**Hand-over after customer visit: robotic lawn mower, RTK-guided, no boundary wire**

The customer is a garden brand that sells only online. Its buyers have lawns too big to push-mow and don't want to bury wire. Volume is 50,000 a year. Factory cost has to land near €400, or the shop price doesn't work.

**Mowing**
- Lawns up to 2,500 m², all mown within three days, by daylight.
- 1.2 h per charge at 110 W average, from a 21.6 V pack.
- Swath at least 280 mm. Cutting height from 25 to 80 mm, set by the owner without tools.
- At least 0.5 m/s, and slopes up to 40%.
- It should slow down for toys, pets and furniture.

**Size and handling**
- At most 720 mm long, 560 mm wide and 360 mm high. At most 18 kg.
- Owners carry it by the tail: 160 N upward there. The nose takes a 100 N push.

**Fits with**
- The brand's dock: two spring contacts 60 mm apart, 96 mm above the ground, 28 V, with an infrared beacon between them.
- A powered sweeper will follow as an accessory. It must hang on the rear and draw power from the mower.

**Conditions**
- Outdoors from April to October, in rain and sun, and hosed down by owners. Electronics to IPX5.
- Safety to IEC 60335-2-107. Feet and fingers near the blades are the main worry.

**Parcels and returns**
- It travels by ordinary carrier. In its carton it must survive a 600 mm drop on any side.
- Returns eat the margin. The service bench wants to replace any damaged outside unit, drives included, without opening the sealed electronics.

Processes and suppliers are open.

The designer's answer:

## What the lawn and the slope ask for

I size the drive at the 18 kg limit. A 40% slope is 21.8°, so gravity pulls 18 × 9.81 × 0.371 = 66 N. Rolling in grass, taken as a tenth of the load, adds 16 N. On two wheels of 120 mm radius that is 82 × 0.12 / 2 = 4.9 N m each.

For the structure I let the whole 16 kg machine land on one drive wheel at twice its weight: 314 N.

A 6.6 Ah pack holds 21.6 × 6.6 = 143 Wh, which is 1.3 h at 110 W.

## Choices that set the layout

| Question | Chosen | Alternative | Why the alternative loses |
|---|---|---|---|
| Drive | Two driven rear wheels, two casters | Four driven wheels | Two wheels can give the 4.9 N m; four double the motors and gears |
| Cutting | Two staggered discs | One disc of 280 mm | For the same cutting force its motor needs 0.14 / (0.0825 / 2) = 3.4 times the torque, so a second motor type |
| Wheel motor | Small motor with 24:1 gearing in the hub | Direct drive | It would need about 20 times the torque of the disc motor |
| Height setting | Hand knob and cam | Motor lift | One more motor and driver for a setting that is rarely changed |

The €400 decides all four rows. One frameless motor, 50 × 8 mm and 0.25 N m, serves both wheels and both discs: 200,000 a year of one type.

The machine reverses into its dock, so contacts and beacon eye sit in the rear wall. The RTK antenna lies under the plastic tail cover, with open sky above. A stereo camera looks forward and covers obstacles.

## Wheels that carry their own motors

The gearing is 48/12 × 72/12 = 24. Each wheel gives 0.25 × 24 × 0.93 = 5.6 N m continuously, against 4.9 needed straight uphill; aslant, one wheel must pull more. At 48 rpm the mower runs at 0.6 m/s.

A fixed hollow Ø12 axle carries the hub on two 6001 bearings, and the motor cable passes through its 6.5 mm bore. The tyre's middle is 63 mm outside the end of the axle's clamping flat, where it is stressed most. The stress there is 314 × 63 / 139 mm³ = 142 MPa; 303 stainless yields at about 240 MPa. The outer bearing sees 314 × 46 / 21 = 690 N, well under its static rating of about 2.4 kN.

The wheel covers are the widest point and take a sideways carton drop first. So the arms are die-cast rather than moulded. One casting, turned half round, serves both sides, and its post takes the sweeper.

## Two discs under a floating pan

The spindles stand 155 mm apart across the mower and 70 mm apart along it. Blade tips run at 82.5 mm radius, so the swath is 155 + 165 = 320 mm with 10 mm of overlap. At 2,500 rpm the tips move at 21.6 m/s. The motor's 0.25 N m gives 3 N at the tips.

The pan's rim reaches 7 mm below the blades behind and at both ends, and opens only in front. Steel guards close the sides. The blade tips stay about 93 mm inside the mower's width. That is meant to keep feet away, but leaves an uncut strip along walls. At the highest cut the rim hangs 83 mm above the ground, so the standard's foot and finger probes must be tried there too.

## Seventy millimetres of lift from one knob

Two ladder links, 120 mm long and 35 mm apart, keep the pan level. Swinging 17° each way they lift it 70 mm, from 20 to 90 mm of cut. The knob turns a helical cam through 280°, and an upper-link finger rests on it. There is a click every 5 mm. The cam sets only the lowest height; the deck can float up 12 mm before a hook stops it. Two springs carry part of its weight.

## Stopping and sensing

The bumper slides 8 mm and then lands on four frame ribs, so a 100 N push puts 25 N on each. Its magnets release two Hall switches after 2 mm. The casters drop 10 mm when the nose is lifted, which two more switches see. Stop button, pulled key, or both casters lifted open the motor supply in hardware. The motor phases are then shorted as a brake.

Raised by its tail, though, the mower keeps its casters down and its discs running. A lift switch at the rear must open the same supply; its place has to be worked out. It isn't in the model that follows, nor are the changes named below; all must be made before release.

## Materials and processes at 50,000 a year

| Pieces | Material | Process and what it asks |
|---|---|---|
| Shell, tail cover, wheel covers, knob, key | ASA | Moulded; draft, even walls, stands sun |
| Bumper | PP | Moulded; bends without cracking |
| Tub, lid, aprons, rear block, hatch | PP-GF30 | Moulded; cored screw bosses |
| Front frame, deck pan, links, rims, discs, forks, hub covers | PA6-GF30 | Moulded; the ring gear comes with the hub cover |
| Caster wheels | PA6 | Two equal moulded halves, welded |
| Tyres | TPU | Moulded over the rims |
| Arms, hubs, motor housings, camera housing | Aluminium A380 | Die-cast; bearing and stator seats bored |
| Planets | 42CrMo4 | Metal injection moulded, bore reamed |
| Wheel axles, pinions, rotor cups | Steels | Turned; pinions hobbed and ground |
| Pins, stems, spindles, blade screws | Stainless 304 | Cold headed |
| Blades | Stainless 420 | Stamped, hardened, ground |
| Side guards | Steel DC01 | Stamped, bent, powder coated |

Bought in: motors, bearings, seals, battery, antenna, cameras, Hall switches, sealed connectors and fasteners.

## Leads, water and the service bench

All power electronics sit in one tub, whose lid is closed by a 4 mm silicone cord and 14 screws. A screwed hatch with a foam gasket closes the battery bay from below. Disc motors, nose sensors and camera plug into sealed sockets under the tub's floor. The disc leads hang in slack bows for the deck's stroke. The wheel leads run through axle and arm straight into the tub. That saves two exposed connectors, but a hub motor or an arm can't be changed with the lid shut. Nor can the console or antenna, which are fastened from inside the lid. So the wheel leads need sealed plugs at the tub after all, and those two must be screwed on from outside, over a lid that stays tight without them. The dock contacts and beacon eye, too, are wired straight to the main board; they need a carrier of their own, plugged in from outside. All this costs five connectors and a seal round the knob's shaft.

With screws from inside, a cracked tail cover would also mean opening the lid. So its four screws go in from above, into blind posts on the lid, and rubber plugs keep rain and leaves off their heads. Once the shell is off, the cover lifts away and the lid stays shut.

Assembly starts with wheel motors, disc motors, casters and the deck, still without its discs, on the bench. The tub then takes its sockets and cam shaft, the front frame, boards, and arms with hub motors. The lid closes it. Rear block, shell, bumper and aprons follow. The deck goes up on four screws. Wheels, discs, battery and key come last.

## Check against the brief

| Target | Verdict |
|---|---|
| 2,500 m² in three days | To be tested. 0.31 m × 0.6 m/s × 1.2 h = 800 m²; less a quarter for turns, 600 m². Two runs a day give 3,600 m² |
| 1.2 h at 110 W, 21.6 V | Not shown: it takes 132 of a new pack's nominal 143 Wh. What cut-off, the way home and ageing leave must be measured; if that is less, the pack must grow |
| Swath 280 mm | Met, 320 mm |
| Height 25 to 80 mm, no tools | Met, 20 to 90 mm |
| 0.5 m/s | Met, 0.6 m/s |
| 40% slope | Torque met straight uphill; aslant to be worked out from the balance, and more than 5.6 N m calls for a lower gear; standing still missed until the wheels have brakes; grip to be tested |
| Slows for obstacles | To be tested |
| 720 × 560 × 360 mm | Met, 652 × 507 × 320 mm |
| 18 kg | Met, 16 kg |
| 160 N at the tail | 40 N of shear on each of the rear block's four screws, plus pull from the handle's overhang; to be tested |
| 100 N on the nose | 25 N on each rib; to be tested |
| Dock | Met: contacts 60 mm apart at 96 mm, eye between them, 28 V led to the charger |
| Sweeper | Posts are there, and a second battery bay, once the slack leads that hang in it have another place; the power socket is missing: missed. A sealed, fused socket on the motor supply that the stop button opens must go into the tub's rear wall; the brand has to name the sweeper's power |
| IPX5, IEC 60335-2-107 | IPX5 to be tested. IEC 60335-2-107 missed until a raised tail stops the discs; the rest of it to be tested |
| Carton drop, 600 mm | To be tested |
| Repair with electronics closed | Met for deck, nose, shell, tail cover and tyres; missed for hub motors, arms, console, antenna, dock contacts and beacon eye |
| €400 | Not costed; that has to be done before release, with brakes, lift switch and plugs counted in. Served by one motor type, the hand knob, the moulded ring gear and one arm for both sides |

There is no holding brake. On a bank the stopped mower creeps slowly against its shorted motors. It could run into a child, so each wheel motor needs a spring-applied brake, which costs room in the hub, two more cores in the wheel lead, and money. Nose down it holds 66 × 0.12 / 2 / 24 = 0.165 N m; aslant, the nose pulls downhill and one wheel holds more, so I ask for the motor's own 0.25 N m, to be checked once the machine's balance is weighed.

Trade-offs I accept:
- At the highest cut only about 2 mm of the deck's 12 mm of float remain.
- The bumper senses contact but absorbs little. The frame takes a hard crash, 16 × 0.6² / 2 = 2.9 J at full speed, and has yet to be tested for it.

design.py (build123d, millimetres) builds the pieces and their assembly, and ends with product, the parts list, where each made piece names the folder of its shop programs. Its other words: bodies: what moves as one, the first standing still; joins: how the copies of a body hold; joints: a tree, each at 0 in the pose drawn; stops: copies that meet at the end of a range; loops: pins that close a linkage; couples: gears, screws, belts and cables; followers: pushed along until they touch; rolls: how it runs on the floor; springs: their two ends; cables: drawn only; order: each copy with the way it comes from, and how far; show: about six seconds of the product at work; along: threaded on before the wire is fixed; limbs: a latch, tab or flap that bends as part of its piece; yearly: how many are made in a year; spec: the ratings, loads, sizes and flows of such a product; drives: what moves each axis. Part 1 of 4:

FILE: design.py
"""Wire-free robotic lawn mower: two hub motors, two casters and a floating deck with two cutting discs.

x points to the mower's right, y forward, z up; the origin lies on the ground under the rear axle.
"""

import functools
import math

from build123d import *


# Shell. Rows: y, height in the middle, crease (x, z), a point low on the flank (x, z), bulge of the flank
SHELL_WALL = 3.8
SHELL_ROWS = [(40, 298, 90, 293, 118, 190, 0), (80, 297, 91, 291, 120, 190, 0), (115, 295, 92, 287, 136, 190, -3),
              (155, 291, 93, 281, 188, 176, -1), (200, 285, 95, 273, 240, 161, 6), (250, 276, 96, 262, 251, 153, 10),
              (300, 263, 97, 249, 251, 144, 14), (350, 247, 98, 233, 248, 135, 15), (395, 229, 100, 215, 240, 127, 15),
              (435, 210, 102, 196, 220, 124, 12), (470, 192, 105, 176, 190, 124, 7), (500, 171, 107, 155, 152, 126, 2),
              (528, 145, 109, 128, 148, 100, 0)]
SKIRT_Z = 58  # lower edge
SKIRT_PLAN = [(0, 521), (50, 521), (124, 507), (188, 473), (231, 421), (251, 362), (253, 290), (252, 224), (251, 192), (226, 175), (160, 129)]
SKIRT_WAIST = [(136, 112), (136, 30)]
SKIRT_DRAFT, SHELL_BLEND = 1.5, 12  # the blend joins top and skirt
SHELL_ARCH = [(54, 306, 0), (114, 203, 6), (130, 192, 10), (136, 112, 50), (170, SKIRT_Z, 30)]  # rear edge: y, z, radius
RECESS = [(63, 20, 0), (61, 440, 22)]  # the opening round console and camera head
VISOR_AT, VISOR_PITCH, VISOR_WIDTH, VISOR_DEPTH = (0, 440, 207), 26, 16, 3.5  # the bevel round its front end
WINDOW_AT, WINDOW_ROLL, WINDOW_PITCH = (162, 304, 211), 33, 11  # side light, on the right shoulder
WINDOW = [(-13, -58, 2), (13, -44, 4), (13, 44, 7), (-9, 58, 2)]
LENS_T, WINDOW_BEVEL, WINDOW_BEVEL_H = 2, [(-30, -80, 8), (30, -56, 10), (30, 76, 24), (-25, 102, 8)], 12
POTTING, POTTING_RIM = 4.8, 1.6  # depth of the resin over a light board, and the wall round it
STRIP_Y, STRIP_Z, STRIP_H = (245, 363), (139, 120), 13  # side strip: rear and front end, height
STRIP_SUNK, STRIP_PROUD = 1, 1.8
SHELL_POSTS = [(97, 132, 251), (97, 244, 240)]  # x, y and seat of the screws from the lid
SHELL_FOOT = (181, 390, 152)  # the same from the front frame

# Bumper: its outline from the front, from the middle outward (x, z)
BUMPER_TOP = [(104, 141), (128, 115), (270, 115)]
BUMPER_LOW = [(80, 70), (90, 77), (270, 77)]
BUMPER_END = [(380, 115), (404, 77)]  # its slanted ends: y, z
BUMPER_WALL, BUMPER_GAP, BUMPER_TRAVEL = 4, 0.6, 8
BUMPER_PROUD, BUMPER_RETURN = 1, 6  # at the end of its stroke its face still stands proud of the skirt; at rest its rim reaches into the slot
BUMPER_PAD, BUMPER_LIP, BUMPER_RELIEF = [(136, 82, 2), (280, 82, 0), (280, 108, 0), (143, 108, 4)], [(80, 77, 2), (84, 84, 2)], 2
BUMPER_SPLIT_X = 185  # where the shell's front slide meets its side slides
GRIP, GRIP_Y = [(70, 93, 6), (78, 121, 5)], 502  # carrying pocket in the nose, and its floor
GUIDE_X, GUIDE_Z, GUIDE_D, GUIDE_THREAD = 88, 100, 6, 5  # guide pins, at the middle of the face
GUIDE_SEAT_Y, GUIDE_BOSS_Y, GUIDE_REAR_Y, GUIDE_END_Y, GUIDE_GRIP = 502, 482, 448, 429, 13
GUIDE_TAPPED = (GUIDE_GRIP + 1.5, GUIDE_GRIP + 3)  # depth of the thread and of its core hole
BUFFERS_X, BUFFER_Y = (20, 58), GRIP_Y - BUMPER_WALL - BUMPER_TRAVEL  # ribs of the front frame on which the stroke ends

# Tail cover
TAIL_WALL = 3.5
TAIL_LOW_Z, TAIL_HIGH_Z = 196, 304
TAIL_LOW = [(89, -114, 14), (124, 99, 6), (111, 132, 0)]
TAIL_HIGH = [(57, -101, 10), (79, 32, 6), (71.5, 67, 0)]
TAIL_ROOF = [(-125, 272), (-95, 282), (-50, 290), (-5, 295), (30, 296), (60, 289), (130, 255)]  # y, z in the middle
TAIL_CROWN, TAIL_EDGE_R = 16, 7
TAIL_HEM = [(-105, 244), (94, 205)]  # lower edge: y, z
TAIL_NOTCH_Y = 47
HANDLE_NOTCH = [(68, 240, 0), (49, 269, 4)]
KEY_AT, KEY_SEAT_Z, KEY_TOP = (52, 12), 295, 309
KEY_PIN_Z = KEY_SEAT_Z - 15.05

# Housing screws: 4.2 thread-forming for mouldings, 2.9 for boards
PILOT, CLEAR, BOSS, SEAT, GRIP_DEPTH = 3.2, 4.6, 9, 3, 11.5
SMALL_PILOT, SMALL_BOSS, SMALL_DEPTH = 2.2, 6.5, 9
BOARD_T, GASKET_T, GASKET_SET, GASKET_STOP = 1.6, 2.5, 1.6, 8  # closed-cell foam, squeezed 36% until a boss bears
SMALL_CORD = 1.5  # of the O-rings on pins and shafts
RING_SEAT, RING_SUNK = 2.4, 1.6  # depth of their seats, and of a ring's middle
LEAD_IN, LEAD_ANGLE, LEAD_R = 1, 20, 0.4  # length, angle and edge radius of the cone that leads an O-ring in (ISO 3601-2)

# Tub and lid
WALL, DRAFT = 4, 1
TUB_X, TUB_REAR, TUB_FRONT = 78, -58, 290
TUB_PLAN = [(-TUB_X, TUB_REAR, 22), (TUB_X, TUB_REAR, 22), (TUB_X, TUB_FRONT, 22), (-TUB_X, TUB_FRONT, 22)]
WELL_Z, BRIDGE_Z, RIM_Z, LID_Z = 72, 188, 222, 248  # undersides of battery well and of the floor over the deck
FLANGE, FLANGE_T, CORD, GROOVE_W, GROOVE_H = 7, 6, 4, 5.2, 3
LID_SCREWS = [(35, -70, 90), (70, -67, 115), (90, 56, 180), (90, 104, 180), (90, 160, 180), (90, 216, 180), (80, 292, 225)]  # x, y, toward
TAIL_POSTS, TAIL_PLUG = [(58, -35, 268), (64, 35, 272)], (10, 4)  # a plug's height over its screw's seat, and its thickness
CONSOLE_POSTS = [(34, 81, 278), (37, 147, 276), (37, 273, 268)]
HATCH_OPEN, HATCH_SCREW, HATCH_T = (67, 40), (45, 49), 3.5
PACK, PACK_Y, PACK_SCREW_X, PACK_EAR_Z = (110, 37, 116), -19.5, 61, 84
CONTACT_X, CONTACT_Z, CONTACT_Y = 30, 96, -60
PLATE, PLATE_Z, PLATE_Y, PLATE_PEG_X = (96, 46, 1.5), 134, -57.2, 36
DISC_PORTS, NOSE_PORTS = [(60, 80), (-60, 80)], [(0, 248), (0, 272)]  # sealed sockets in the floor
PORT_D, PORT_DEPTH, BREATHER, HOMING_Z = 16, 9, (0, 218), 96
PORTS = [*[(*spot, PORT_D) for spot in DISC_PORTS + NOSE_PORTS], (*BREATHER, 12)]  # threads of 1.5 pitch
FRAME_SCREWS, BRACKET_SCREWS = [(27, 248), (27, 276)], [(21, 76), (25, 112)]
DRIVER, DRIVER_AT, DRIVER_HOLES = (114, 112), (0, 179, 204), (52, 51)
MAIN, MAIN_AT, MAIN_HOLES = (140, 104), (0, 175, 226), (65, 46)
SINK, SINK_FIN, SINK_FINS, SINK_SCREWS = (96, 52, 4.5, 10.5), 2, 12, [(0, 18), (0, -18)]  # length, width, base, height
PAD_T, PAD_SET = 1, 0.8  # squeezed down to two spacer washers
HALL, HALL_PITCH, HALL_CASE = (10, 38), 30, 5  # the sensor lies midway between screw and peg: on the board's back, and 1 under the top of a switch's case
LIGHT, LIGHT_HOLE = (16, 80), (10, 60)  # the board, and the opening in which its LEDs stand
DRIVER_SOCKETS = {"left disc": -39, "left wheel": -21, "battery": 0, "right wheel": 21, "right disc": 39}  # x on the rear edge
MAIN_REAR_SOCKETS = {"dock": -50, "homing": -14, "antenna": 16, "pack": 29, "key": 40}
MAIN_FRONT_SOCKETS = {"link": -47, "nose": 0, "camera": 24}
PANEL_SOCKET, KEY_SOCKET_Y, HALL_SOCKET_Y, LIGHT_PADS_Y, LINK_SOCKET_X, SOCKET_H = (0, -12), 252, 8, 30, -14, 4.3
ANTENNA_Y, ANTENNA_D, ANTENNA_H = -14, 90, 24

# Aprons: the chassis' outer walls, which line the wheel arches and roof the deck
APRON_TOP = [(40, 61), (76, 61, 6), (112, 103, 10), (122, 126, 10), (128, 200, 30), (128, 360), (40, 360)]
APRON_KNEE = [(40, 60), (88, 60, 6), (135, 107, 10), (158, 136, 10), (226, 189, 30), (228, 360), (40, 360)]
APRON_Z = (60, 140)  # lower edge and knee
SHELF, SHELF_LIP = [(80, 45, 3), (183, 45, 14), (183, 170, 0), (80, 170, 0)], 10  # the floor of a wheel arch keeps a foot from the deck
APRON_EDGE = [(72, 40), (260, 40), (260, 334), (72, 334), (72, 292, 4), (58, 286, 4), (58, 98, 4), (72, 93, 4)]
APRON_SCREWS = [(67, 106), (67, 175), (66, 262)]

# Rear block
BLOCK_SIDE = [(-120, 202, 12), (-44, 151), (-44, 290), (-107, 290)]
BLOCK_PLAN = [(76, -125), (90, -44)]
BLOCK_SCREWS, BLOCK_SEAT_Y = [(50, 190), (20, 181)], -69
HANDLE, HANDLE_Y = [(52, 223, 5), (54, 247, 5), (44, 264, 4)], -84

# Front frame
FRAME_Z, WING_Z, HUMP_Z, TRAY_Z, FRAME_FRONT = 122, 146, 202.4, 189, 466
RAIL_Z, RAIL_REAR, RAIL_GAP = (59, 68), 366, 0.3  # the rail backs the shell's chin under the bumper
TONGUE = [(42, 230, 8), (42, 330, 0)]
HUMP, TRAY = [(69, 299, 8), (69, 428, 12)], [(64, 400, 0), (64, 445, 22)]
WING = [(60, 342, 0), (196, 366, 14), (196, 412, 20), (120, FRAME_FRONT, 16)]
BUMP_HALL = (GUIDE_X, GUIDE_END_Y - 4, GUIDE_Z + 10)  # the magnet's south pole points aft, and has passed under it after 2 of travel
CAMERA_LEAD_Y, LEAD_HOLE, LIGHT_PORT = 345, (88, 372), (106, 364)

# Console
CONSOLE_WALL, CONSOLE_DRAFT = 3, 2
CONSOLE_Z = LID_Z + GASKET_SET
CONSOLE_PLAN = [(50, 66, 17), (50, 299, 0)]
PLINTH_PLAN, PLINTH_TOP = [(60, 49, 8), (60, 299, 0)], (282, 255)
CONSOLE_TOP = [(40, 300), (200, 295), (310, 286)]  # an arc: y, z
BULKHEAD_Y = 284
CONSOLE_SEAT = [(-54, 55, 4), (54, 55, 4), (54, BULKHEAD_Y - 2, 4), (-54, BULKHEAD_Y - 2, 4)]  # inner edge of its gasket
PANEL = [(42, 155, 9), (42, 238, 4), (24, 255, 4)]
STOP, STOP_Y, STOP_TOP, STOP_LOW, STOP_TRAVEL = [(25, 162, 3), (36, 176, 3), (15, 212, 3)], 183, 305, 288, 4
STOP_NOTCH, STOP_NOTCH_Z = (9, 205), 301  # half width and rear end; its floor
STOP_FLOOR, STOP_ROOF, STOP_GUIDE_Z, STOP_MAGNET_Y = STOP_LOW - STOP_TRAVEL, STOP_TOP - 2.5, 241, 203
STOP_BUSH_D, STOP_BUSH_L = 8, 6
STOP_PIN_D, STOP_GRIP, STOP_WASHER_T, DRAIN_Y, DRAIN_D = 5.9, (STOP_ROOF - 10, STOP_ROOF - 2), 1.6, STOP[1][1], 3
KEYS_X, KEYS_Y, KEYS_Z, KEYCAP = (-27, -9, 9, 27), 232, 291, (13, 11)
RAIN_X, RAIN_Y, RAIN_Z = 4.5, 276, 288
KEY_BOARD_Z, KEY_BOARD_SCREWS = 280, [(33, 210), (33, 254)]
KEY_BOARD = [(38, 197, 2), (38, 260, 2), (24, 260, 2), (24, 281, 2)]

# Height knob and deck lift
KNOB_Y, KNOB_D, DIAL_D, DIAL_Z, KNOB_TOP = 100, 42, 64, 301, 320
KNOB_SWING, DETENTS, DETENT_R = 140, 15, 17.5
PLUNGERS = [(0, KNOB_Y - DETENT_R), (0, KNOB_Y + DETENT_R)]
KNOB_STEM_D, KNOB_STEM_Z, KNOB_BOSS_Z = 16, 275, 291
SHAFT_D, SHAFT_Z = 8, (117, 286)
CAM_PIN_Z, THRUST_Z, KNOB_PIN_Z, KEEPER_Z = 148, 198, 279, KNOB_BOSS_Z - 1.1
CUT_HEIGHT, LIFT = 55, 35  # the cut as drawn, and the stroke each way from there
PIVOT_Y, LINK_L, LINK_Z = 66, 120, (108, 143)
LINK_X, EAR_X, PIN_D, CLIP_X, SPRING_X = 34.5, 38, 6, 40.2, 46
CAM_R, CAM_T, CAM_Z, CAM_ENDS = 23, 4.5, (113, BRIDGE_Z - 0.5), (-155, 175)
FINGER_L, FINGER_BALL, LINK_BAR_Y = 55.5, 6, 70  # from the upper link's pivot
HOOK_X, HOOK_Y, HOOK_Z = (-15, -6), (50, 66), (-22, -12.2)
HOOK_TIP, HOOK_HEEL, HOOK_BRACE, HOOK_R = 6.5, 6.5, 30, 2  # depth at its tip, how far its heel and its braces reach past the throat, and the throat's radius
LINK_SWING = math.degrees(math.asin(LIFT / LINK_L))
LIFT_RATIO = LINK_SWING / KNOB_SWING

# Camera head
CAMERA_WALL, CAMERA_Z = 2.5, HUMP_Z + GASKET_SET
CAMERA_PLAN = [(51.5, 300, 3), (51.5, 418, 4)]
CAMERA_TOP = [(430, 270), (343, 283), (295, 283.5)]
CAMERA_SCREWS = [(59, 316), (59, 402)]
CAMERA_SEAT = [(-47, 305, 3), (47, 305, 3), (47, 414, 3), (-47, 414, 3)]  # inner edge of its gasket
VISION_SCREW, VISION_Z = (31, 332), 277
TURRET, TURRET_X = [(324, 262), (375.5, 262), (371, 290), (347, 298), (325, 283)], 19
REAR_LENS_AT, REAR_LENS_TILT = (0, 336, 290.5), math.degrees(math.atan2(15, 22))
PANE, PANE_Y, PANE_T = (44, 213, 264), 418.5, 2.5  # half width, lower and upper edge
WIPER_Z, WIPER_L, WIPER_SWING, WIPER_PRESS, WIPER_GAP = 222, 41, 180, 0.3, 3
VENTS, VENT_PITCH = 21, 4  # slots between hood and cap
CAP_SIDE = [(343, 279), (370, 270), (377, 260), (402, 256), (424, 270), (424, 295), (343, 295)]

# Cutting deck
DISCS = [(77.5, 264), (-77.5, 194)]  # staggered, so that their swaths overlap by 10
PAN_R, PAN_Z, PAN_LOW, PAN_WALL = 91, CUT_HEIGHT + 25, CUT_HEIGHT - 7, 4
MOTOR_BOLT_R, MOTOR_STACK_Z = 35, PAN_Z + 10
DISC_R, DISC_Z, DISC_SEAT_Z, DISC_BOLT_R = 71, CUT_HEIGHT + 1.2, CUT_HEIGHT + 9, 12.5
GUARD_X, GUARD_L, GUARD_T, GUARD_FLANGE, GUARD_RAMP = 178, 118, 3, 44, (36, 16)  # the ramp's run and rise
GUARD_SCREWS, GUARD_SLOT = [(144, 0), (144, 46)], (48, 8)  # from the middle of the pan
BLADES, BLADE, BLADE_R, BLADE_HOLES = 4, (35, 18, 0.6), 59, 12
INSERT_AF, INSERT_L = 7, 9

# Casters
CASTER_X, CASTER_Y, CASTER_D, CASTER_W, TRAIL, DROP = 135, 411, 80, 32, 24, 10
CASTER_SWEEP = TRAIL + CASTER_D / 2
STEM_D, STEM_PLAY, STEM_Z, COLLAR_Z, TOWER_Z, LIFT_HALL_Z = 10, 0.15, (93, 161), 107, 110, 169
BUSH_TIGHT = 0.08  # the bushes' seats, here and in the links
FORK_X, FORK_Z, FORK_T = 17.5, 100, 4.4
FORK_SIDE = [(-37, 28, 10), (-17, 28, 10), (17, 90), (16, 103), (-28, 103)]

# Drive wheel; its pieces stand on z, which is the distance from the mower's middle
WHEEL_D, TREAD_R, TYRE_Z, LUGS = 240, 113.5, (189, 247), 16
AXLE_Z = WHEEL_D / 2
RIM_R, RING_R, CAP_R, BARBS = 106, (89, 103), 45, 6
ARM_X, ARM_TUBE_X, ARM_NECK_X, ARM_END_X, ARM_D, ARM_SCREW = 88, 136, 146, 156, 40, (31, 19)
ARM_FLANGE = [(38, 93, 8), (38, 146, 8), (21, 146, 2), (21, 211, 5)]
ARM_SPIGOT, ARM_RING_SEAT, ARM_RING_SUNK = 5, 2.8, 1.7  # length of the spigot, depth of its O-ring's seat in the tub, and of the ring's middle
POST_X, SET_SCREWS_X = 118, (142, 151)
AXLE_D, AXLE_BORE, AXLE_FLAT, HUB_NOSE, HUB_JOINT, HUB_BOLT_R, HUB_FLANGE_R = 12, 6.5, 5, 158, 236, 67.5, 73
HUB_BEARINGS, ROTOR_BEARINGS, HUB_STACK_Z, CAN_END, PLATE_FACE, CAN_BOLT_R = (168, 189), (213, 224), 221.5, 224, 230, 35
MODULE, SUN, PLANET_BIG, PLANET_SMALL, RING_TEETH, SHIFT, BACKLASH = 1, 12, 48, 12, 72, 0.3, 0.1
PLANET_BORE, BUSH_OVER = 7, 0.03  # reamed H7; a bush is sold so much oversize, and closes by it as it is pressed in
ORBIT = (SUN + PLANET_BIG) * MODULE / 2
RATIO = PLANET_BIG / SUN * RING_TEETH / PLANET_SMALL
STATOR_D, STACK, ROTOR_BORE, MOTOR_NM = 50, 8, 26, 0.25  # frameless motor 50 x 8
STATOR_SEAT, BONDED = STATOR_D + 0.05, 0.02  # bonded seats: the stators', and the play round the motors' bearings


CUT = Mode.SUBTRACT
ACROSS = Plane.YZ  # outlines in (y, z), heights along x
ASTERN = Plane.XZ  # outlines in (x, z), heights along -y


def lean(height, draft):
    return abs(height) * math.tan(math.radians(draft))


def both(half):
    """A closed outline from its right half, which is listed counter-clockwise."""
    return [*half, *[(-p[0], *p[1:]) for p in reversed(half) if p[0]]]


def pair(spots):
    return [(s * p[0], *p[1:]) for p in spots for s in (1, -1)]


def oblong(u0, u1, v0, v1, r=0):
    return [(u0, v0, r), (u1, v0, r), (u1, v1, r), (u0, v1, r)]


def centred(size, r=2):
    return oblong(-size[0] / 2, size[0] / 2, -size[1] / 2, size[1] / 2, r)


def polar(r, count, start=0):
    return [(r * math.cos(a), r * math.sin(a)) for a in (math.radians(start + 360 * k / count) for k in range(count))]


def outline(corners, inset=0.0, z=0.0):
    """A wire through counter-clockwise corners (u, v, radius), set in by inset."""
    spots, runs = [Vector(c[0], c[1], z) for c in corners], []
    for k, p in enumerate(spots):
        a, b = (p - spots[k - 1]).normalized(), (spots[(k + 1) % len(spots)] - p).normalized()
        turn = math.atan2(a.cross(b).Z, a.dot(b))
        inward = Vector(-a.Y - b.Y, a.X + b.X).normalized()
        p += inward * inset / math.cos(turn / 2)
        if len(corners[k]) > 2 and corners[k][2]:
            r = max(corners[k][2] - math.copysign(1, turn) * inset, 0.4)
            reach, rise = r * math.tan(abs(turn) / 2), math.copysign(r / math.cos(turn / 2) - r, turn)
            runs.append((p - a * reach, p + inward * rise, p + b * reach))
        else:
            runs.append((p,))
    edges = []
    for run, after in zip(runs, runs[1:] + runs[:1]):
        edges += [Edge.make_three_point_arc(*run)] if len(run) == 3 else []
        edges.append(Edge.make_line(run[-1], after[0]))
    return Wire(edges)


def block(corners, z0, z1, draft=0.0, inset=0.0, at=Plane.XY):
    """The outline at z0, drawn to z1; it leans in by the draft."""
    if not draft:
        return at * Solid.extrude(Face(outline(corners, inset, z0)), (0, 0, z1 - z0))
    return at * Solid.make_loft([outline(corners, inset, z0), outline(corners, inset + lean(z1 - z0, draft), z1)], ruled=True)


def section(profile):
    """The half section of a round piece, from corners (r, z, radius)."""
    return Plane.XZ * Face(outline(profile))


def turned(profile, u=0, v=0, at=Plane.XY):
    """A body of revolution that stands at (u, v)."""
    return at * (Pos(u, v) * Solid.revolve(section(profile), 360, Axis.Z))


def peg(u, v, z0, z1, d, draft=0.7, at=Plane.XY):
    """A boss, or the core pin of a hole: d across at its tip z1, and wider by the draft at its root z0."""
    return turned([(0, z0), (d / 2 + lean(z1 - z0, draft), z0), (d / 2, z1), (0, z1)], u, v, at)


def rod(u, v, z0, z1, d, at=Plane.XY):
    return peg(u, v, z0, z1, d, 0, at)


def rib(a, b, z0, z1, t, draft=0.7, at=Plane.XY):
    """A wall from a to b, t thick at its free edge z1."""
    n = (Vector(b) - Vector(a)).normalized().cross(Vector(0, 0, 1)) * t / 2
    return block([tuple(p)[:2] for p in (Vector(a) + n, Vector(b) + n, Vector(b) - n, Vector(a) - n)], z1, z0, -draft, at=at)


def ring_bore(r, face, depth):
    """The corners of an O-ring's seat from its floor outward: a land of radius r, then a lead-in with rounded edges whose mouth is wider than the free ring."""
    mouth = r + lean(LEAD_IN, LEAD_ANGLE)
    return [(r, face - depth), (r, face - LEAD_IN, LEAD_R), (mouth, face, LEAD_R), (mouth + 1, face), (mouth + 1, face + 1), (0, face + 1)]


def ring_seat(u, v, face, d, at=Plane.XY):
    """A counterbore in which a small O-ring is squeezed a fifth on a pin of d."""
    return turned([(0, face - RING_SEAT), *ring_bore(d / 2 + 1.2, face, RING_SEAT)], u, v, at)


def flipped(solid):
    return solid.mirror(Plane.YZ)


def sides(*solids):
    return [*solids, *map(flipped, solids)]


def spline(points):
    """A cubic curve that is drawn toward its control points."""
    return Edge.make_bspline(points, [0] * 3 + list(range(len(points) - 2)) + [len(points) - 3] * 3, 3)


def between(y, rows):
    """The value at y on straight lines through rows (y, value)."""
    (y0, a), (y1, b) = next((p for p in zip(rows, rows[1:]) if y <= p[1][0]), rows[-2:])
    return a + (b - a) * (y - y0) / (y1 - y0)


def ear(u, v, toward, z0, z1, r=6, reach=11, draft=1.5):
    """A screw's lug at (u, v) that widens toward its root, which lies that many degrees round."""
    tip = [(-r, -r * 0.85, r * 0.9), (reach, -r * 1.35), (reach, r * 1.35), (-r, r * 0.85, r * 0.9)]
    return Pos(u, v) * Rot(0, 0, toward) * block(tip, z0, z1, draft)


def tower(u, v, z0, z1, way=1, at=Plane.XY):
    """A hollow post whose end at z1 takes a housing screw's head from inside: its outside, and what is cored."""
    return peg(u, v, z0, z1, 15.5, 1, at), [peg(u, v, z0 - way, z1 - way * SEAT, 9.5, 1, at), rod(u, v, z1 - way * 5, z1 + way, CLEAR, at)]


def screw_post(u, v, z, reach=40):
    """A post that hangs from a cover down to z, cored right up to the wall for a housing screw."""
    return peg(u, v, z + reach, z, BOSS) - peg(u, v, z, z + reach, PILOT - 2 * lean(reach - GRIP_DEPTH, 0.7))


def teeth(count, shift, tip, root, backlash, start=0.0):
    """The outline of an involute gear with a tooth at start degrees."""
    pitch, angle = count * MODULE / 2, math.radians(20)
    base = pitch * math.cos(angle)
    half = (MODULE * (math.pi / 2 + 2 * shift * math.tan(angle)) - backlash) / 2 / pitch + math.tan(angle) - angle
    foot, edges = max(base, root), []

    def spot(r, k, side):
        roll = math.acos(min(base / r, 1))
        a = math.radians(start) + 2 * math.pi * k / count + side * (half - math.tan(roll) + roll)
        return Vector(r * math.cos(a), r * math.sin(a))

    for k in range(count):
        for side in (-1, 1):
            edges.append(Edge.make_three_point_arc(*(spot(r, k, side) for r in (foot, foot + (tip - foot) * 0.45, tip))))
            edges += [Edge.make_line(spot(root, k, side), spot(foot, k, side))] if root < foot else []
        edges += [Edge.make_line(spot(tip, k, -1), spot(tip, k, 1)), Edge.make_line(spot(root, k, 1), spot(root, k + 1, -1))]
    return Face(Wire(edges))


def shell_net():
    """Control points of the right half of the shell's top, row by row from the middle outward."""
    net = []
    for y, top, cx, cz, lx, lz, bulge in SHELL_ROWS:
        crease, low = Vector(cx, y, cz), Vector(lx, y, lz)
        way = (low - crease).normalized()
        out = Vector(-way.Z, 0, way.X) * bulge
        roof = Vector(cx * 0.4, y, top)
        upper, lower = crease + (low - crease) * 0.35 + out * 1.1, crease + (low - crease) * 0.7 + out * 1.25
        net.append([roof, crease + (roof - crease).normalized() * 7, crease, crease + (upper - crease).normalized() * 7,
                    upper, lower, low, low + (low - lower).normalized() * 45])
    return net


@functools.cache
def shell_top(inset):
    net, wires = shell_net(), []
    for i, row in enumerate(net):
        points = []
        for j, p in enumerate(row):
            before = p - row[j - 1] if j else Vector(1, 0, 0)
            across = before.normalized() + (row[j + 1] - p if j + 1 < len(row) else before).normalized()
            normal = across.cross(net[min(i + 1, len(net) - 1)][j] - net[max(i - 1, 0)][j]).normalized()
            flat = Vector(normal.X, 0, normal.Z)
            points.append(p - flat * inset / flat.length**2)
        end = points[-1]
        foot = [end, Vector(end.X + 20, end.Y, 20), Vector(-end.X - 20, end.Y, 20), Vector(-end.X, end.Y, end.Z)]
        curve = spline([Vector(-p.X, p.Y, p.Z) for p in reversed(points)] + points)
        wires.append(Wire([curve, *(Edge.make_line(a, b) for a, b in zip(foot, foot[1:]))]))
    return Solid.make_loft(wires)


def skirt_line(inset, z):
    plan = [Vector(x, y, z) for x, y in [(-SKIRT_PLAN[1][0], SKIRT_PLAN[1][1]), *SKIRT_PLAN, *SKIRT_WAIST]]
    inset += (z - SKIRT_Z) * math.tan(math.radians(SKIRT_DRAFT))
    points = []
    for k in range(1, len(plan)):
        a = (plan[k] - plan[k - 1]).normalized()
        b = (plan[k + 1] - plan[k]).normalized() if k + 1 < len(plan) else a
        way = (a + b).normalized()
        points.append(plan[k] + Vector(way.Y, -way.X) * inset / way.dot(a))
    left = [Vector(-p.X, p.Y, z) for p in points]
    n = len(SKIRT_PLAN) + 1
    back = [points[n - 1], points[-1], left[-1], left[n - 1]]
    return Wire([spline(left[n - 1:0:-1] + points[:n]), *(Edge.make_line(a, b) for a, b in zip(back, back[1:]))])


@functools.cache
def skirt(inset):
    return Solid.make_loft([skirt_line(inset, SKIRT_Z - 10), skirt_line(inset, 310)], ruled=True)


@functools.cache
def shell_body(inset):
    """The shell as a solid; with an inset, the room under it."""
    return (shell_top(inset) & skirt(inset)).solid()


def shell_blend(count=48):
    """What the blend takes off the corner between top and skirt."""
    body, r, sections = shell_body(0), SHELL_BLEND + 0.1, []
    edge, faces = body.edges().sort_by(SortBy.LENGTH)[-2:].sort_by(Axis.Z)[-1], body.faces().filter_by(GeomType.BSPLINE).sort_by(SortBy.AREA)[-2:]
    for corner in (edge @ (k / count) for k in range(count + 1)):
        a, b = (face.normal_at(corner) for face in faces)
        centre = corner - (a + b) * SHELL_BLEND / (1 + a.dot(b))
        outside = [centre + a * r, centre + a * (r + 3), centre + b * (r + 3), centre + b * r]
        sections.append(Wire([Edge.make_three_point_arc(outside[-1], centre + (a + b).normalized() * r, outside[0]), *Wire.make_polygon(outside, close=False).edges()]))
    return Solid.make_loft(sections)


def shell_arch(shift=0):
    """All that lies behind and under the shell's lower edge."""
    return block([(-40, 20), (560, 20), (560, SKIRT_Z), *SHELL_ARCH[::-1], (-40, 306)], -300, 300, inset=-shift, at=ACROSS)


WINDOW_PLANE = Plane(Pos(WINDOW_AT) * Rot(-WINDOW_PITCH, 0, 0) * Rot(0, WINDOW_ROLL, 0))


def plan_of(corners, height):
    """Corners that lie so high over the window's plane, seen from above."""
    return [(*tuple(WINDOW_PLANE.from_local_coords(Vector(u, v, height)))[:2], r) for u, v, r in corners]


def scoop(grow=0.0):
    """The pocket in which a side light lies, and the bevel round it."""
    seat = block(plan_of(WINDOW, LENS_T / 2), 180, 250, -1.5, -0.1 - grow) & block(oblong(-40, 40, -90, 90), -grow, 6, at=WINDOW_PLANE)
    return seat + WINDOW_PLANE * Solid.make_loft([outline(WINDOW, -0.4 - grow / 2, LENS_T - grow), outline(WINDOW_BEVEL, -grow / 2, WINDOW_BEVEL_H - grow)], ruled=True)


def light_well(depth, wall=0.0):
    """The room under the shell in which a light board is potted; with a wall, the rim round it."""
    plan = plan_of(centred(LIGHT), -SHELL_WALL - BOARD_T / 2)
    return block(plan, 178, 230, -1 if wall else 1, -0.7 - wall if wall else -2) & block(oblong(-40, 40, -90, 90), 10 if wall else -SHELL_WALL, -SHELL_WALL - depth, at=WINDOW_PLANE)


def visor(grow=0.0):
    """The bevel round the front end of the recess."""
    (x, _, r), plane = RECESS[1], Plane(Pos(VISOR_AT) * Rot(-VISOR_PITCH, 0, 0))
    plan = oblong(-x, x, -150, 0, r)
    return plane * Solid.make_loft([outline(plan, 1, -VISOR_DEPTH - grow), outline(plan, -2 * VISOR_WIDTH, VISOR_DEPTH - grow)], ruled=True)


@functools.cache
def tail_body(inset):
    """The tail cover as a solid; with an inset, the room under it."""
    flanks = Solid.make_loft([outline(both(plan), inset * 1.05, z)
                              for plan, z in ((TAIL_LOW, TAIL_LOW_Z), (TAIL_HIGH, TAIL_HIGH_Z))], ruled=True)
    roof = Solid.make_loft([Wire([Edge.make_three_point_arc((-140, y, z - inset - TAIL_CROWN), (0, y, z - inset), (140, y, z - inset - TAIL_CROWN)),
                                  *Wire.make_polygon([(140, y, z - inset - TAIL_CROWN), (140, y, 150), (-140, y, 150), (-140, y, z - inset - TAIL_CROWN)], close=False).edges()])
                            for y, z in TAIL_ROOF])
    body = (flanks & roof).solid()
    top = max(body.faces(), key=lambda f: f.center().Z)
    return body.fillet(TAIL_EDGE_R - inset, [e for e in top.edges() if e.center().Y < 52])


def bumper_opening():
    """The slot for the bumper: its middle is cut from the front, its ends from the sides."""
    middle = both([*BUMPER_LOW[:2], (BUMPER_SPLIT_X, BUMPER_LOW[2][1]), (BUMPER_SPLIT_X, BUMPER_TOP[2][1]), *BUMPER_TOP[1::-1]])
    (y0, z0), (y1, z1) = BUMPER_END
    end = [(y1 - BUMPER_TRAVEL, z1), (500, z1), (500, z0), (y0 - BUMPER_TRAVEL, z0)]
    return block(middle, -440, -600, inset=-BUMPER_GAP, at=ASTERN), block(end, BUMPER_SPLIT_X, 330, inset=-BUMPER_GAP, at=ACROSS)


def strip_outline():
    (y0, y1), (z0, z1), h = STRIP_Y, STRIP_Z, STRIP_H / 2
    return [(y0 + 3, z0 - h, 1.5), (y1 - 2, z1 - h, 1.5), (y1 + 1, z1 + h, 1.5), (y0 - 3, z0 + h, 1.5)]


def strip_groove():
    return block(strip_outline(), 230, 330, inset=-0.15, at=ACROSS) - skirt(STRIP_SUNK)


def window_hole():
    corners = [tuple(WINDOW_PLANE.from_local_coords(Vector(u, v, -SHELL_WALL / 2)))[:2] for u, v, _ in centred(LIGHT_HOLE)]
    return block([(*c, 2) for c in corners], 190, 240, 0.7, -0.2)


def recess():
    return block(both(RECESS), 195, 330, -0.7, 0.5)


def shell_room(inset):
    return shell_body(inset).cut(visor(inset), *sides(scoop(inset)))


def make_shell():
    with BuildPart() as shell:
        add(shell_body(0) - shell_blend())
        add(shell_room(SHELL_WALL).cut(*[screw_post(*spot) for spot in pair([*SHELL_POSTS, SHELL_FOOT])], *sides(light_well(POTTING + 1, POTTING_RIM))), mode=CUT)
        add([shell_arch(), recess(), visor()], mode=CUT)
        middle, end = bumper_opening()
        add([middle, *sides(end, strip_groove(), scoop(), light_well(POTTING + 2))], mode=CUT)
        add(sides(window_hole()), mode=CUT)
    return shell.part


def make_side_lens():
    with BuildPart() as lens:
        add(block(WINDOW, 0, LENS_T))
    return lens.part


def make_right_strip():
    with BuildPart() as strip:
        add(block(strip_outline(), 238, 260, at=ACROSS))
        add(skirt(-STRIP_PROUD), mode=Mode.INTERSECT)
        add(skirt(STRIP_SUNK), mode=CUT)
    return strip.part


def make_left_strip():
    with BuildPart() as strip:
        add(make_right_strip())
        mirror(about=Plane.YZ, mode=Mode.REPLACE)
    return strip.part


def bumper_ends():
    """What lies behind the bumper's slanted ends."""
    (y0, z0), (y1, z1) = BUMPER_END
    return block([(0, 30), (between(30, [(z1, y1), (z0, y0)]), 30), (between(160, [(z1, y1), (z0, y0)]), 160), (0, 160)], -330, 330, at=ACROSS)


def bumper_face(inset):
    """All that lies behind the bumper's face, which stands its whole stroke ahead of the skirt."""
    return Pos(0, BUMPER_TRAVEL) * skirt(inset - BUMPER_PROUD)


def bumper_body(inset):
    """The bumper with its two pads, as a solid; with an inset, the room behind it."""
    band, pad = (block(corners, -370, -540, 0.6, inset * 0.75, ASTERN) for corners in (both([*BUMPER_LOW, *BUMPER_TOP[::-1]]), BUMPER_PAD))
    return (band & bumper_face(inset)).fuse(*sides(pad & bumper_face(inset - BUMPER_RELIEF)))


def grip_pocket(wall=0.0):
    return block(both(GRIP), wall - GRIP_Y, -540, -1.5, -wall, ASTERN)


def make_bumper(tapped=True):
    """A channel whose rim slides in the shell's slot; the guide pins are screwed into it."""
    guides, r, (tap, drill) = pair([(GUIDE_X, GUIDE_Z)]), GUIDE_THREAD / 2, (-GUIDE_SEAT_Y - depth for depth in GUIDE_TAPPED)
    thread = [(0, -GUIDE_SEAT_Y), (r, -GUIDE_SEAT_Y), (r, tap), (r - 0.4, tap), (r - 0.4, drill), (0, drill - 0.6 * (r - 0.4))]
    with BuildPart() as bumper:
        add(bumper_body(0))
        add(block(both(BUMPER_LIP), -500, -540, 0.6, at=ASTERN) & bumper_face(-BUMPER_RELIEF))
        add([skirt(BUMPER_RETURN), bumper_body(BUMPER_WALL)], mode=CUT)
        add([solid & bumper_face(1) for solid in (grip_pocket(BUMPER_WALL), *[peg(x, z, -535, -GUIDE_SEAT_Y, 12, 0.7, ASTERN) for x, z in guides])])
        add([bumper_ends(), grip_pocket()], mode=CUT)
        add([turned(thread, x, z, ASTERN) if tapped else peg(x, z, -GUIDE_SEAT_Y, drill, 3.6, 0.7, ASTERN) for x, z in guides], mode=CUT)
    return bumper.part


def under_hem(drop=0.0):
    return block([(-190, 100), (190, 100), (190, between(190, TAIL_HEM) - drop), (-190, between(-190, TAIL_HEM) - drop)], -200, 200, at=ACROSS)


def tail_cuts():
    """The tail cover's open front end, under the shell."""
    return block([(128, 186), (190, 186), (190, 330), (40, 330)], -200, 200, at=ACROSS)


def handle_notch(inset=0.0, y0=-80, y1=-135, draft=0.0):
    (x0, z0, _), top = HANDLE_NOTCH
    return block(both([(x0, 215), (x0, z0), top]), -y0, -y1, draft, inset, ASTERN)


def make_tail_cover():
    wells = [tower(x, y, 310, z, -1) for x, y, z in pair(TAIL_POSTS)]  # its screws are driven from above
    with BuildPart() as cover:
        add(tail_body(0))
        add(peg(*KEY_AT, KEY_SEAT_Z - 6, KEY_SEAT_Z + 1, 30, 8))  # seat of the key
        add(tail_body(TAIL_WALL).cut(peg(*KEY_AT, 300, KEY_SEAT_Z - 14, 19), *[w[0] for w in wells]), mode=CUT)
        add([c for w in wells for c in w[1]], mode=CUT)
        add([under_hem(), tail_cuts(), handle_notch(), block(oblong(-61, 61, TAIL_NOTCH_Y, 140, 3), 190, 320)], mode=CUT)
        add([peg(*KEY_AT, KEY_SEAT_Z + 2, KEY_SEAT_Z, 26.2, 3), peg(*KEY_AT, KEY_SEAT_Z + 1, KEY_SEAT_Z - 15, 10.4), Pos(*KEY_AT) * block(oblong(-1.3, 1.3, -7.4, 7.4), KEY_SEAT_Z - 15, KEY_SEAT_Z + 1, -0.7)], mode=CUT)
    return cover.part


KEY_TIP_Z = LID_Z + 0.8


def make_safety_key(drilled=True):
    """Safety key: a twist lock, with its magnet just over the lid."""
    with BuildPart() as key:
        z = KEY_SEAT_Z + 1.6
        revolve(section([(0, KEY_TOP), (11.5, KEY_TOP, 1.5), (12, z + 2.5), (15, z + 2.5, 1), (15, z), (9.5, z), (9.2, KEY_TOP - 2.5), (5.1, KEY_TOP - 2.5),
                         (4.6, KEY_TIP_Z), (3.08, KEY_TIP_Z), (3.08, KEY_TIP_Z + 3), (2.6, KEY_TIP_Z + 3), (2.1, KEY_TOP - 2.5), (0, KEY_TOP - 2.5)]))
        add([peg(x, y, z + 2.5, KEY_TOP - 2, 2.4, 1) for x, y in polar(11.6, 8)])  # finger ribs
        add([ear(0, y, toward, z, z + 2.5, 4, 4) for y, toward in ((15.5, 270), (-14, 90))])
        add(peg(0, 16, z + 2.5, z, 3), mode=CUT)  # for a lanyard
        if drilled:
            add(rod(0, KEY_PIN_Z, -8, 8, 2, ACROSS), mode=CUT)
    return key.part


def block_body(inset):
    """The rear block as a solid; with an inset, the room in it."""
    (x0, y0), (x1, y1) = BLOCK_PLAN
    reach = 10 if inset else 0
    side = [BLOCK_SIDE[0], (y1 + reach, between(y1 + reach, [p[:2] for p in BLOCK_SIDE[:2]])), (y1 + reach, 290), BLOCK_SIDE[3]]
    body = block(side, -100, 100, inset=inset, at=ACROSS) & block(both([(x0, y0), (between(y1 + 20, [(y0, x0), (y1, x1)]), y1 + 20)]), 120, 300, inset=inset)
    return body.solid()


def make_rear_block():
    wells = [tower(x, z, 125, -BLOCK_SEAT_Y, -1, ASTERN) for x, z in pair(BLOCK_SCREWS)]
    with BuildPart() as rear:
        add(block_body(0))
        fillet([e for e in rear.edges() if abs(e.center().X) > 70 and e.center().Y < -60 and e.center().Z < 280], 4)
        add(block_body(WALL).cut(block(both(HANDLE), -HANDLE_Y - WALL, 125, -1, -WALL, ASTERN), *[w[0] for w in wells]), mode=CUT)
        add(block(oblong(-120, 120, -140, 0), 200, 300).cut(under_hem(0.6), handle_notch(0.2, -80, -135, -0.7)), mode=CUT)
        add([block(both(HANDLE), -HANDLE_Y, 130, -1, at=ASTERN), block(TUB_PLAN, 100, 260, inset=-0.3), *[c for w in wells for c in w[1]]], mode=CUT)
    return rear.part


def console_roof(inset):
    (y0, z0), (y1, z1), (y2, z2) = CONSOLE_TOP
    arc = Edge.make_three_point_arc((y0, z0 - inset), (y1, z1 - inset), (y2, z2 - inset))
    walls = Wire.make_polygon([(y2, z2 - inset), (y2, 240), (y0, 240), (y0, z0 - inset)], close=False)
    return ACROSS * (Pos(0, 0, -70) * Solid.extrude(Face(Wire([arc, *walls.edges()])), (0, 0, 140)))


def console_body(inset):
    """The console on its plinth, as a solid; with an inset, the room in it."""
    low, z0, z1 = CONSOLE_Z - bool(inset), *(z - inset for z in PLINTH_TOP)
    top = (block(both(CONSOLE_PLAN), low, 305, CONSOLE_DRAFT, inset) & console_roof(inset)).solid()
    if not inset:
        roof = max(top.faces(), key=lambda f: f.center().Z)
        top = top.fillet(2.5, [e for e in roof.edges() if e.center().Y < 290])
    plinth = block(both(PLINTH_PLAN), low, 290, CONSOLE_DRAFT, inset) & block([(45, 240), (303, 240), (303, z1), (45, z0)], -70, 70, at=ACROSS)
    return top + plinth


def make_console(drilled=True):
    w, drain_z = CONSOLE_WALL, STOP_FLOOR + DRAIN_D / 2
    keypad, rain = oblong(-37, 37, KEYS_Y - 10, KEYS_Y + 10, 3), oblong(-12, 12, RAIN_Y - 5, RAIN_Y + 5, 2)
    inside = [*[screw_post(*spot) for spot in pair(CONSOLE_POSTS)], *[peg(x, y, 305, KEY_BOARD_Z, SMALL_BOSS) for x, y in pair(KEY_BOARD_SCREWS)],
              block(both(STOP), STOP_FLOOR - 2.5, 305, -1, -3.2),
              *sides(rib((STOP[1][0], DRAIN_Y), (55, DRAIN_Y), 305, STOP_FLOOR - 2.5, 6)),
              block(keypad, KEYS_Z - w, 305, -1, -4), block(rain, RAIN_Z - w, 305, -1, -2),
              peg(0, KNOB_Y, 305, KNOB_BOSS_Z, KNOB_STEM_D + 7), *[peg(x, y, 305, DIAL_Z - 12, 10) for x, y in PLUNGERS],
              rib((-65, BULKHEAD_Y), (65, BULKHEAD_Y), 305, CONSOLE_Z - 2, 2.4)]
    with BuildPart() as console:
        add(console_body(0))
        add(peg(0, KNOB_Y, DIAL_Z - 3, DIAL_Z, DIAL_D, 15))
        add(block(both(PANEL), 280, 305) - console_roof(0.5), mode=CUT)
        add(console_body(w).cut(*inside), mode=CUT)
        add(peg(0, STOP_Y, STOP_FLOOR, STOP_GUIDE_Z, 13))  # guide of the stop pin
        add([block(both(STOP), STOP_FLOOR, 305, -1, -0.6), block(keypad, KEYS_Z, 305, -3), block(rain, RAIN_Z, 305, -3)], mode=CUT)
        add([*[peg(x, y, KEY_BOARD_Z, KEY_BOARD_Z + SMALL_DEPTH - 0.4, SMALL_PILOT) for x, y in pair(KEY_BOARD_SCREWS)],
             *[block(oblong(x - KEYCAP[0] / 2, x + KEYCAP[0] / 2, KEYS_Y - KEYCAP[1] / 2, KEYS_Y + KEYCAP[1] / 2, 2), KEYS_Z - 5, KEYS_Z + 1, inset=-0.3) for x in KEYS_X],
             *[rod(x, y, RAIN_Z - 5, RAIN_Z + 1, 2.1) for x, y in pair([(RAIN_X, RAIN_Y)])], ring_seat(0, STOP_Y, STOP_FLOOR, STOP_PIN_D),
             rod(0, KNOB_Y, 280, 305, KNOB_STEM_D + 0.25), ring_seat(0, KNOB_Y, DIAL_Z, KNOB_STEM_D)], mode=CUT)
        if drilled:
            add([rod(0, STOP_Y, STOP_GUIDE_Z, STOP_FLOOR, STOP_BUSH_D), *[rod(x, y, 280, 305, 5) for x, y in PLUNGERS],
                 *sides(rod(DRAIN_Y, drain_z, 30, 52, DRAIN_D, ACROSS))], mode=CUT)  # the button's pocket drains to both sides
        else:
            add([peg(0, STOP_Y, STOP_FLOOR, STOP_GUIDE_Z, 6.4), *[peg(x, y, 305, 280, 3.4) for x, y in PLUNGERS]], mode=CUT)
        with Locations((0, KNOB_Y, DIAL_Z)):  # a tick for every 5 mm of cutting height
            with PolarLocations(27.5, DETENTS, 90 - KNOB_SWING, 2 * KNOB_SWING, endpoint=True):
                Box(5, 1.2, 0.8, mode=CUT)
    return console.part


def stop_notch(wall=0.0):
    x, y = STOP_NOTCH
    return block(oblong(-x, x, y, y + 20, 1), STOP_NOTCH_Z - wall, STOP_TOP + 1, -3, -wall)

def make_stop_button(drilled=True):
    (z0, z1), r, under = STOP_GRIP, STOP_PIN_D / 2 - 0.05, STOP_NOTCH_Z - 2.4
    with BuildPart() as button:
        add(block(both(STOP), STOP_LOW, STOP_TOP, 1))
        chamfer(button.faces().sort_by(Axis.Z)[-1].edges(), 2.2)
        add(block(both(STOP), STOP_LOW, STOP_ROOF, 1, 2.4) - stop_notch(2.4), mode=CUT)
        add([peg(0, STOP_Y, STOP_ROOF, z0, 11), peg(0, STOP_MAGNET_Y, STOP_ROOF, STOP_LOW + 0.2, 9.5)])
        add([peg(0, STOP_Y, z0, STOP_ROOF, 4.8), rod(0, STOP_MAGNET_Y, STOP_LOW, STOP_LOW + 3.2, 6.15), peg(0, STOP_MAGNET_Y, STOP_LOW, under, 4.5), stop_notch()], mode=CUT)
        if drilled:
            add(turned([(0, z0), (r, z0), (r, z1), (0, z1 + 0.6 * r)], 0, STOP_Y), mode=CUT)
    return button.part


def make_stop_pin():
    """Guides the button in two bushes; its clip is the upper stop."""
    r, z, top = STOP_PIN_D / 2, STOP_GUIDE_Z, STOP_GRIP[1] + 0.25
    with BuildPart() as pin:
        revolve(section([(0, z - 3.5), (r - 0.5, z - 3.5), (r, z - 3), (r, z - 0.75), (2.5, z - 0.75), (2.5, z), (r, z), (r, top - 0.5), (r - 0.5, top), (0, top)]))
    return pin.part


def make_key_mat():
    """Four silicone keys; the key board presses the rim's bead against the console."""
    top, plan = KEYS_Z - CONSOLE_WALL, oblong(-37.5, 37.5, KEYS_Y - 11, KEYS_Y + 11, 3)
    with BuildPart() as mat:
        add(block(plan, KEY_BOARD_Z, top, 1))
        add(block(plan, top, top + 1, 12, 0.3) - block(plan, top, top + 1, -12, 1.9))
        add(block(plan, KEY_BOARD_Z, top - 1, 1, 2), mode=CUT)
        for x in KEYS_X:
            add(block(oblong(x - KEYCAP[0] / 2, x + KEYCAP[0] / 2, KEYS_Y - KEYCAP[1] / 2, KEYS_Y + KEYCAP[1] / 2, 2), top, KEYS_Z + 1.2, 2))
            add(peg(x, KEYS_Y, top - 1, KEY_BOARD_Z + 5.2, 4, 2))
    return mat.part


def make_rain_pin():
    with BuildPart() as pin:
        revolve(section([(0, 1.4), (2, 1.4, 0.7), (2, 0), (1, 0), (1, -10.7), (0.7, -11), (0, -11)]))
    return pin.part


def make_knob(drilled=True):
    """It stays on the console: the slot in its stem drops over the height shaft's pin as the lid is closed."""
    z, r, stem = DIAL_Z + 0.3, KNOB_D / 2, KNOB_STEM_D / 2
    with BuildPart() as knob:
        revolve(section([(4.8, KNOB_STEM_Z), (stem - 0.6, KNOB_STEM_Z), (stem - 0.24, KNOB_STEM_Z + 0.5), (stem, z), (r + 2, z), (r + 1.9, z + 3.5), (r - 0.5, z + 3.5), (r - 0.8, KNOB_TOP - 2),
                         (r - 3, KNOB_TOP - 2), (r - 3.3, z + 3), (0, z + 3), (0, z), (4.05, z), (4.29, KNOB_STEM_Z + 0.8)]))
        add([peg(x, y, z + 3.5, KNOB_TOP - 2.5, 1.6) for x, y in polar(r - 0.9, 36)])  # ribs
        add(block(oblong(-9, 9, -1.4, 1.4), KNOB_STEM_Z, KNOB_PIN_Z + 2.5, 1), mode=CUT)
        with Locations((0, 0, z)):
            with PolarLocations(DETENT_R, round(180 * (DETENTS - 1) / KNOB_SWING), 90):
                Cone(1.55, 0.45, 0.8, align=(Align.CENTER, Align.CENTER, Align.MIN), mode=CUT)
        if drilled:
            add(rod(0, KEEPER_Z, -9, 9, 2, ACROSS), mode=CUT)
    return knob.part


def make_knob_ring():
    z, r = DIAL_Z + 3.8, KNOB_D / 2
    with BuildPart() as ring:
        revolve(section([(r + 0.05, z), (r + 1.8, z), (r + 1.7, z + 4, 0.8), (r - 0.02, z + 4)]))
    return ring.part


def make_knob_cap():
    r = KNOB_D / 2
    with BuildPart() as cap:
        revolve(section([(0, KNOB_TOP), (r - 0.8, KNOB_TOP, 1.4), (r - 0.8, KNOB_TOP - 2), (r - 3.1, KNOB_TOP - 2), (r - 3.2, KNOB_TOP - 5),
                         (r - 4.7, KNOB_TOP - 5), (r - 4.8, KNOB_TOP - 2), (0, KNOB_TOP - 2)]))
    return cap.part


def camera_roof(inset):
    return block([(295, 190), (430, 190), *[(y, z - inset) for y, z in CAMERA_TOP]], -70, 70, at=ACROSS)


def camera_body(inset):
    """The camera housing as a solid; with an inset, the room in it."""
    box = block(both(CAMERA_PLAN), CAMERA_Z - bool(inset), 290, 1.5, inset) & camera_roof(inset)
    turret = block(TURRET, -25, 25, inset=inset, at=ACROSS) & block(oblong(-TURRET_X, TURRET_X, 312, 386), 270, 300, 12, inset - lean(10, 12))
    return box + turret


REAR_LENS_PLANE = Plane(Pos(REAR_LENS_AT) * Rot(REAR_LENS_TILT, 0, 0))


def make_camera_housing(drilled=True):
    half, low, high = PANE
    with BuildPart() as housing:
        add(camera_body(0))
        add(block(both(CAMERA_PLAN), CAMERA_Z, CAMERA_Z + 3, 2, -3) & block(oblong(-70, 70, CAMERA_PLAN[0][1] - 1.5, 430), 200, 210))
        add([ear(x, y, 180 * (x > 0), CAMERA_Z, CAMERA_Z + 3, draft=2, reach=8) for x, y in pair(CAMERA_SCREWS)])
        add(block(oblong(-half, half, low, high, 5), -415.6, -PANE_Y - 4.5, 3, -3.2, ASTERN))  # hood
        add([block(oblong(x - 1.1, x + 1.1, high + 2, high + 6.4), -415.6, -PANE_Y - 4, 2, at=ASTERN) for x in ((k - VENTS / 2) * VENT_PITCH for k in range(VENTS + 1))])
        add(block(both(CAMERA_PLAN), CAMERA_Z, 260, 1.5, -1.4) & block([(304, 200), (413, 200), (413, low), (304, PLINTH_TOP[1])], -70, 70, at=ACROSS))  # the console's plinth runs on
        fins = [rib((1.6, y), (52, y + 24), 282, 286.5, 1.7, 4) for y in range(285, 340, 6)]
        room = block(oblong(-48, 48, 303, 341.5, 2), 282, 288, 4).cut(block(oblong(-TURRET_X - 2, TURRET_X + 2, 323, 350), 270, 300), peg(*VISION_SCREW, 300, 270, 10))
        add(sides(*[fin for fin in room.intersect(Compound(fins)).solids() if fin.volume > 25]))
        add(camera_body(CAMERA_WALL).cut(*[peg(x, y, 290, VISION_Z, 9, 3) for x, y in pair([VISION_SCREW])]), mode=CUT)
        add([peg(x, y, 282, 284, 8, 5) for x, y in pair([VISION_SCREW])])
        add([block(oblong(-half, half, low, high, 5), -PANE_Y, -430, -4, -0.2, ASTERN), block(oblong(-half, half, low, high, 5), -411, -PANE_Y, -3, 3.5, ASTERN)], mode=CUT)
        add([*[peg(x, y, CAMERA_Z + 3, CAMERA_Z, CLEAR, 3) for x, y in pair(CAMERA_SCREWS)], *[peg(x, y, 284, VISION_Z, 3.4, 3) for x, y in pair([VISION_SCREW])]], mode=CUT)
        if drilled:
            add(rod(0, 0, -4, 2, 14, REAR_LENS_PLANE), mode=CUT)
    return housing.part


def cap_body(inset):
    body = (block(oblong(-52.6, 52.6, 335, 432), 250, 295, 1.5, inset) & block([(330, 240), (436, 240), (436, between(436, CAMERA_TOP[1::-1]) + 2.1 - inset), (330, between(330, CAMERA_TOP[1::-1]) + 2.1 - inset)], -70, 70, at=ACROSS)).solid()
    return body if inset else body.fillet(3, body.edges().filter_by(lambda e: e.center().Z > 272 and abs(e.center().X) > 40 and e.length > 80))


def make_camera_cap():
    with BuildPart() as cap:
        add(cap_body(0))
        add(cap_body(2.05), mode=CUT)
        add(block(CAP_SIDE, -60, 60, at=ACROSS), mode=Mode.INTERSECT)
        add(block(both([(31, 335), (TURRET_X + 2, 352, 4), (TURRET_X + 1.5, 375.3, 5)]), 270, 300), mode=CUT)
    return cap.part


def make_camera_window():
    half, low, high = PANE
    with BuildPart() as pane:
        add(block(oblong(-half, half, low, high, 5), 0, PANE_T))
        with Locations((0, WIPER_Z, 0)):
            Cylinder(2.1, 10, mode=CUT)
            with GridLocations(9, 0, 2, 1):
                Cylinder(0.9, 10, mode=CUT)
    return pane.part


def wiper_plan():
    return oblong(0, WIPER_L, -2, 2, 1)


def make_wiper():
    """The stiff arm; z = 0 is the window's face."""
    z = WIPER_GAP
    with BuildPart() as wiper:
        add([peg(0, 0, z, z + 6.5, 7.4, 1), block(wiper_plan(), z, z + 3.6, 2)])
        add(rod(0, 0, z, 7.7, 2.92) & block(oblong(-0.96, 2, -2, 2), z, 8), mode=CUT)
    return wiper.part


def make_wiper_lip():
    """Bonded under the arm. The lip folds over on the window, and the collar seals the shaft."""
    z = WIPER_GAP - 0.8
    with BuildPart() as lip:
        add([block(wiper_plan(), WIPER_GAP, z), peg(0, 0, WIPER_GAP, -WIPER_PRESS, 5.4, 1), rib((8, 0), (WIPER_L - 1, 0), z, -WIPER_PRESS, 0.6, 3)])
        add(rod(0, 0, -1, WIPER_GAP, 3.1), mode=CUT)
    return lip.part


def tub_body(inset):
    """The tub as a solid; with an inset, the room in it."""
    step = -TUB_REAR - lean(RIM_Z - BRIDGE_Z, DRAFT)
    bay = [(step - lean(BRIDGE_Z - 40, DRAFT), 40), (340, 40), (340, BRIDGE_Z), (step, BRIDGE_Z, 3)]
    return block(TUB_PLAN, RIM_Z, WELL_Z + inset, DRAFT, inset) - block(bay, -120, 120, inset=-inset, at=ACROSS)


def lid_ears(z0, z1):
    return sides(*[ear(x, y, toward, z0, z1, reach=8) for x, y, toward in LID_SCREWS])


def seal_groove():
    middle = (WALL - FLANGE) / 2
    return block(TUB_PLAN, RIM_Z - GROOVE_H, RIM_Z, -2, middle - GROOVE_W / 2) - block(TUB_PLAN, RIM_Z - GROOVE_H, RIM_Z, 2, middle + GROOVE_W / 2)


def arm_plinth():
    """What stands on the tub's right side to carry an axle arm, and the holes in it."""
    root, screws = TUB_X - 3.5, [(y, AXLE_Z + s * ARM_SCREW[1]) for y, _ in pair([ARM_SCREW]) for s in (1, -1)]
    wall = block(both(ARM_FLANGE), ARM_X, root, -1, at=ACROSS) - block(both(ARM_FLANGE), ARM_X, root, 1, 2.3, ACROSS)
    solids = [wall, peg(0, AXLE_Z, root, ARM_X, 45.6, 0.7, ACROSS), *[peg(y, z, root, ARM_X, 12, 0.7, ACROSS) for y, z in screws]]
    holes = [turned([(0, 65), (10, 65), (10.2, root + 2), (18.9, root + 2), (19.1, ARM_X - ARM_RING_SEAT), *ring_bore(20.5, ARM_X, ARM_RING_SEAT)], 0, AXLE_Z, ACROSS),
             *[peg(y, z, ARM_X, ARM_X - 12.8, 4, 0.7, ACROSS) for y, z in screws]]
    return solids, holes


def board_holes(at, holes):
    return [(x, at[1] + s * holes[1]) for x, _ in pair([holes]) for s in (1, -1)]
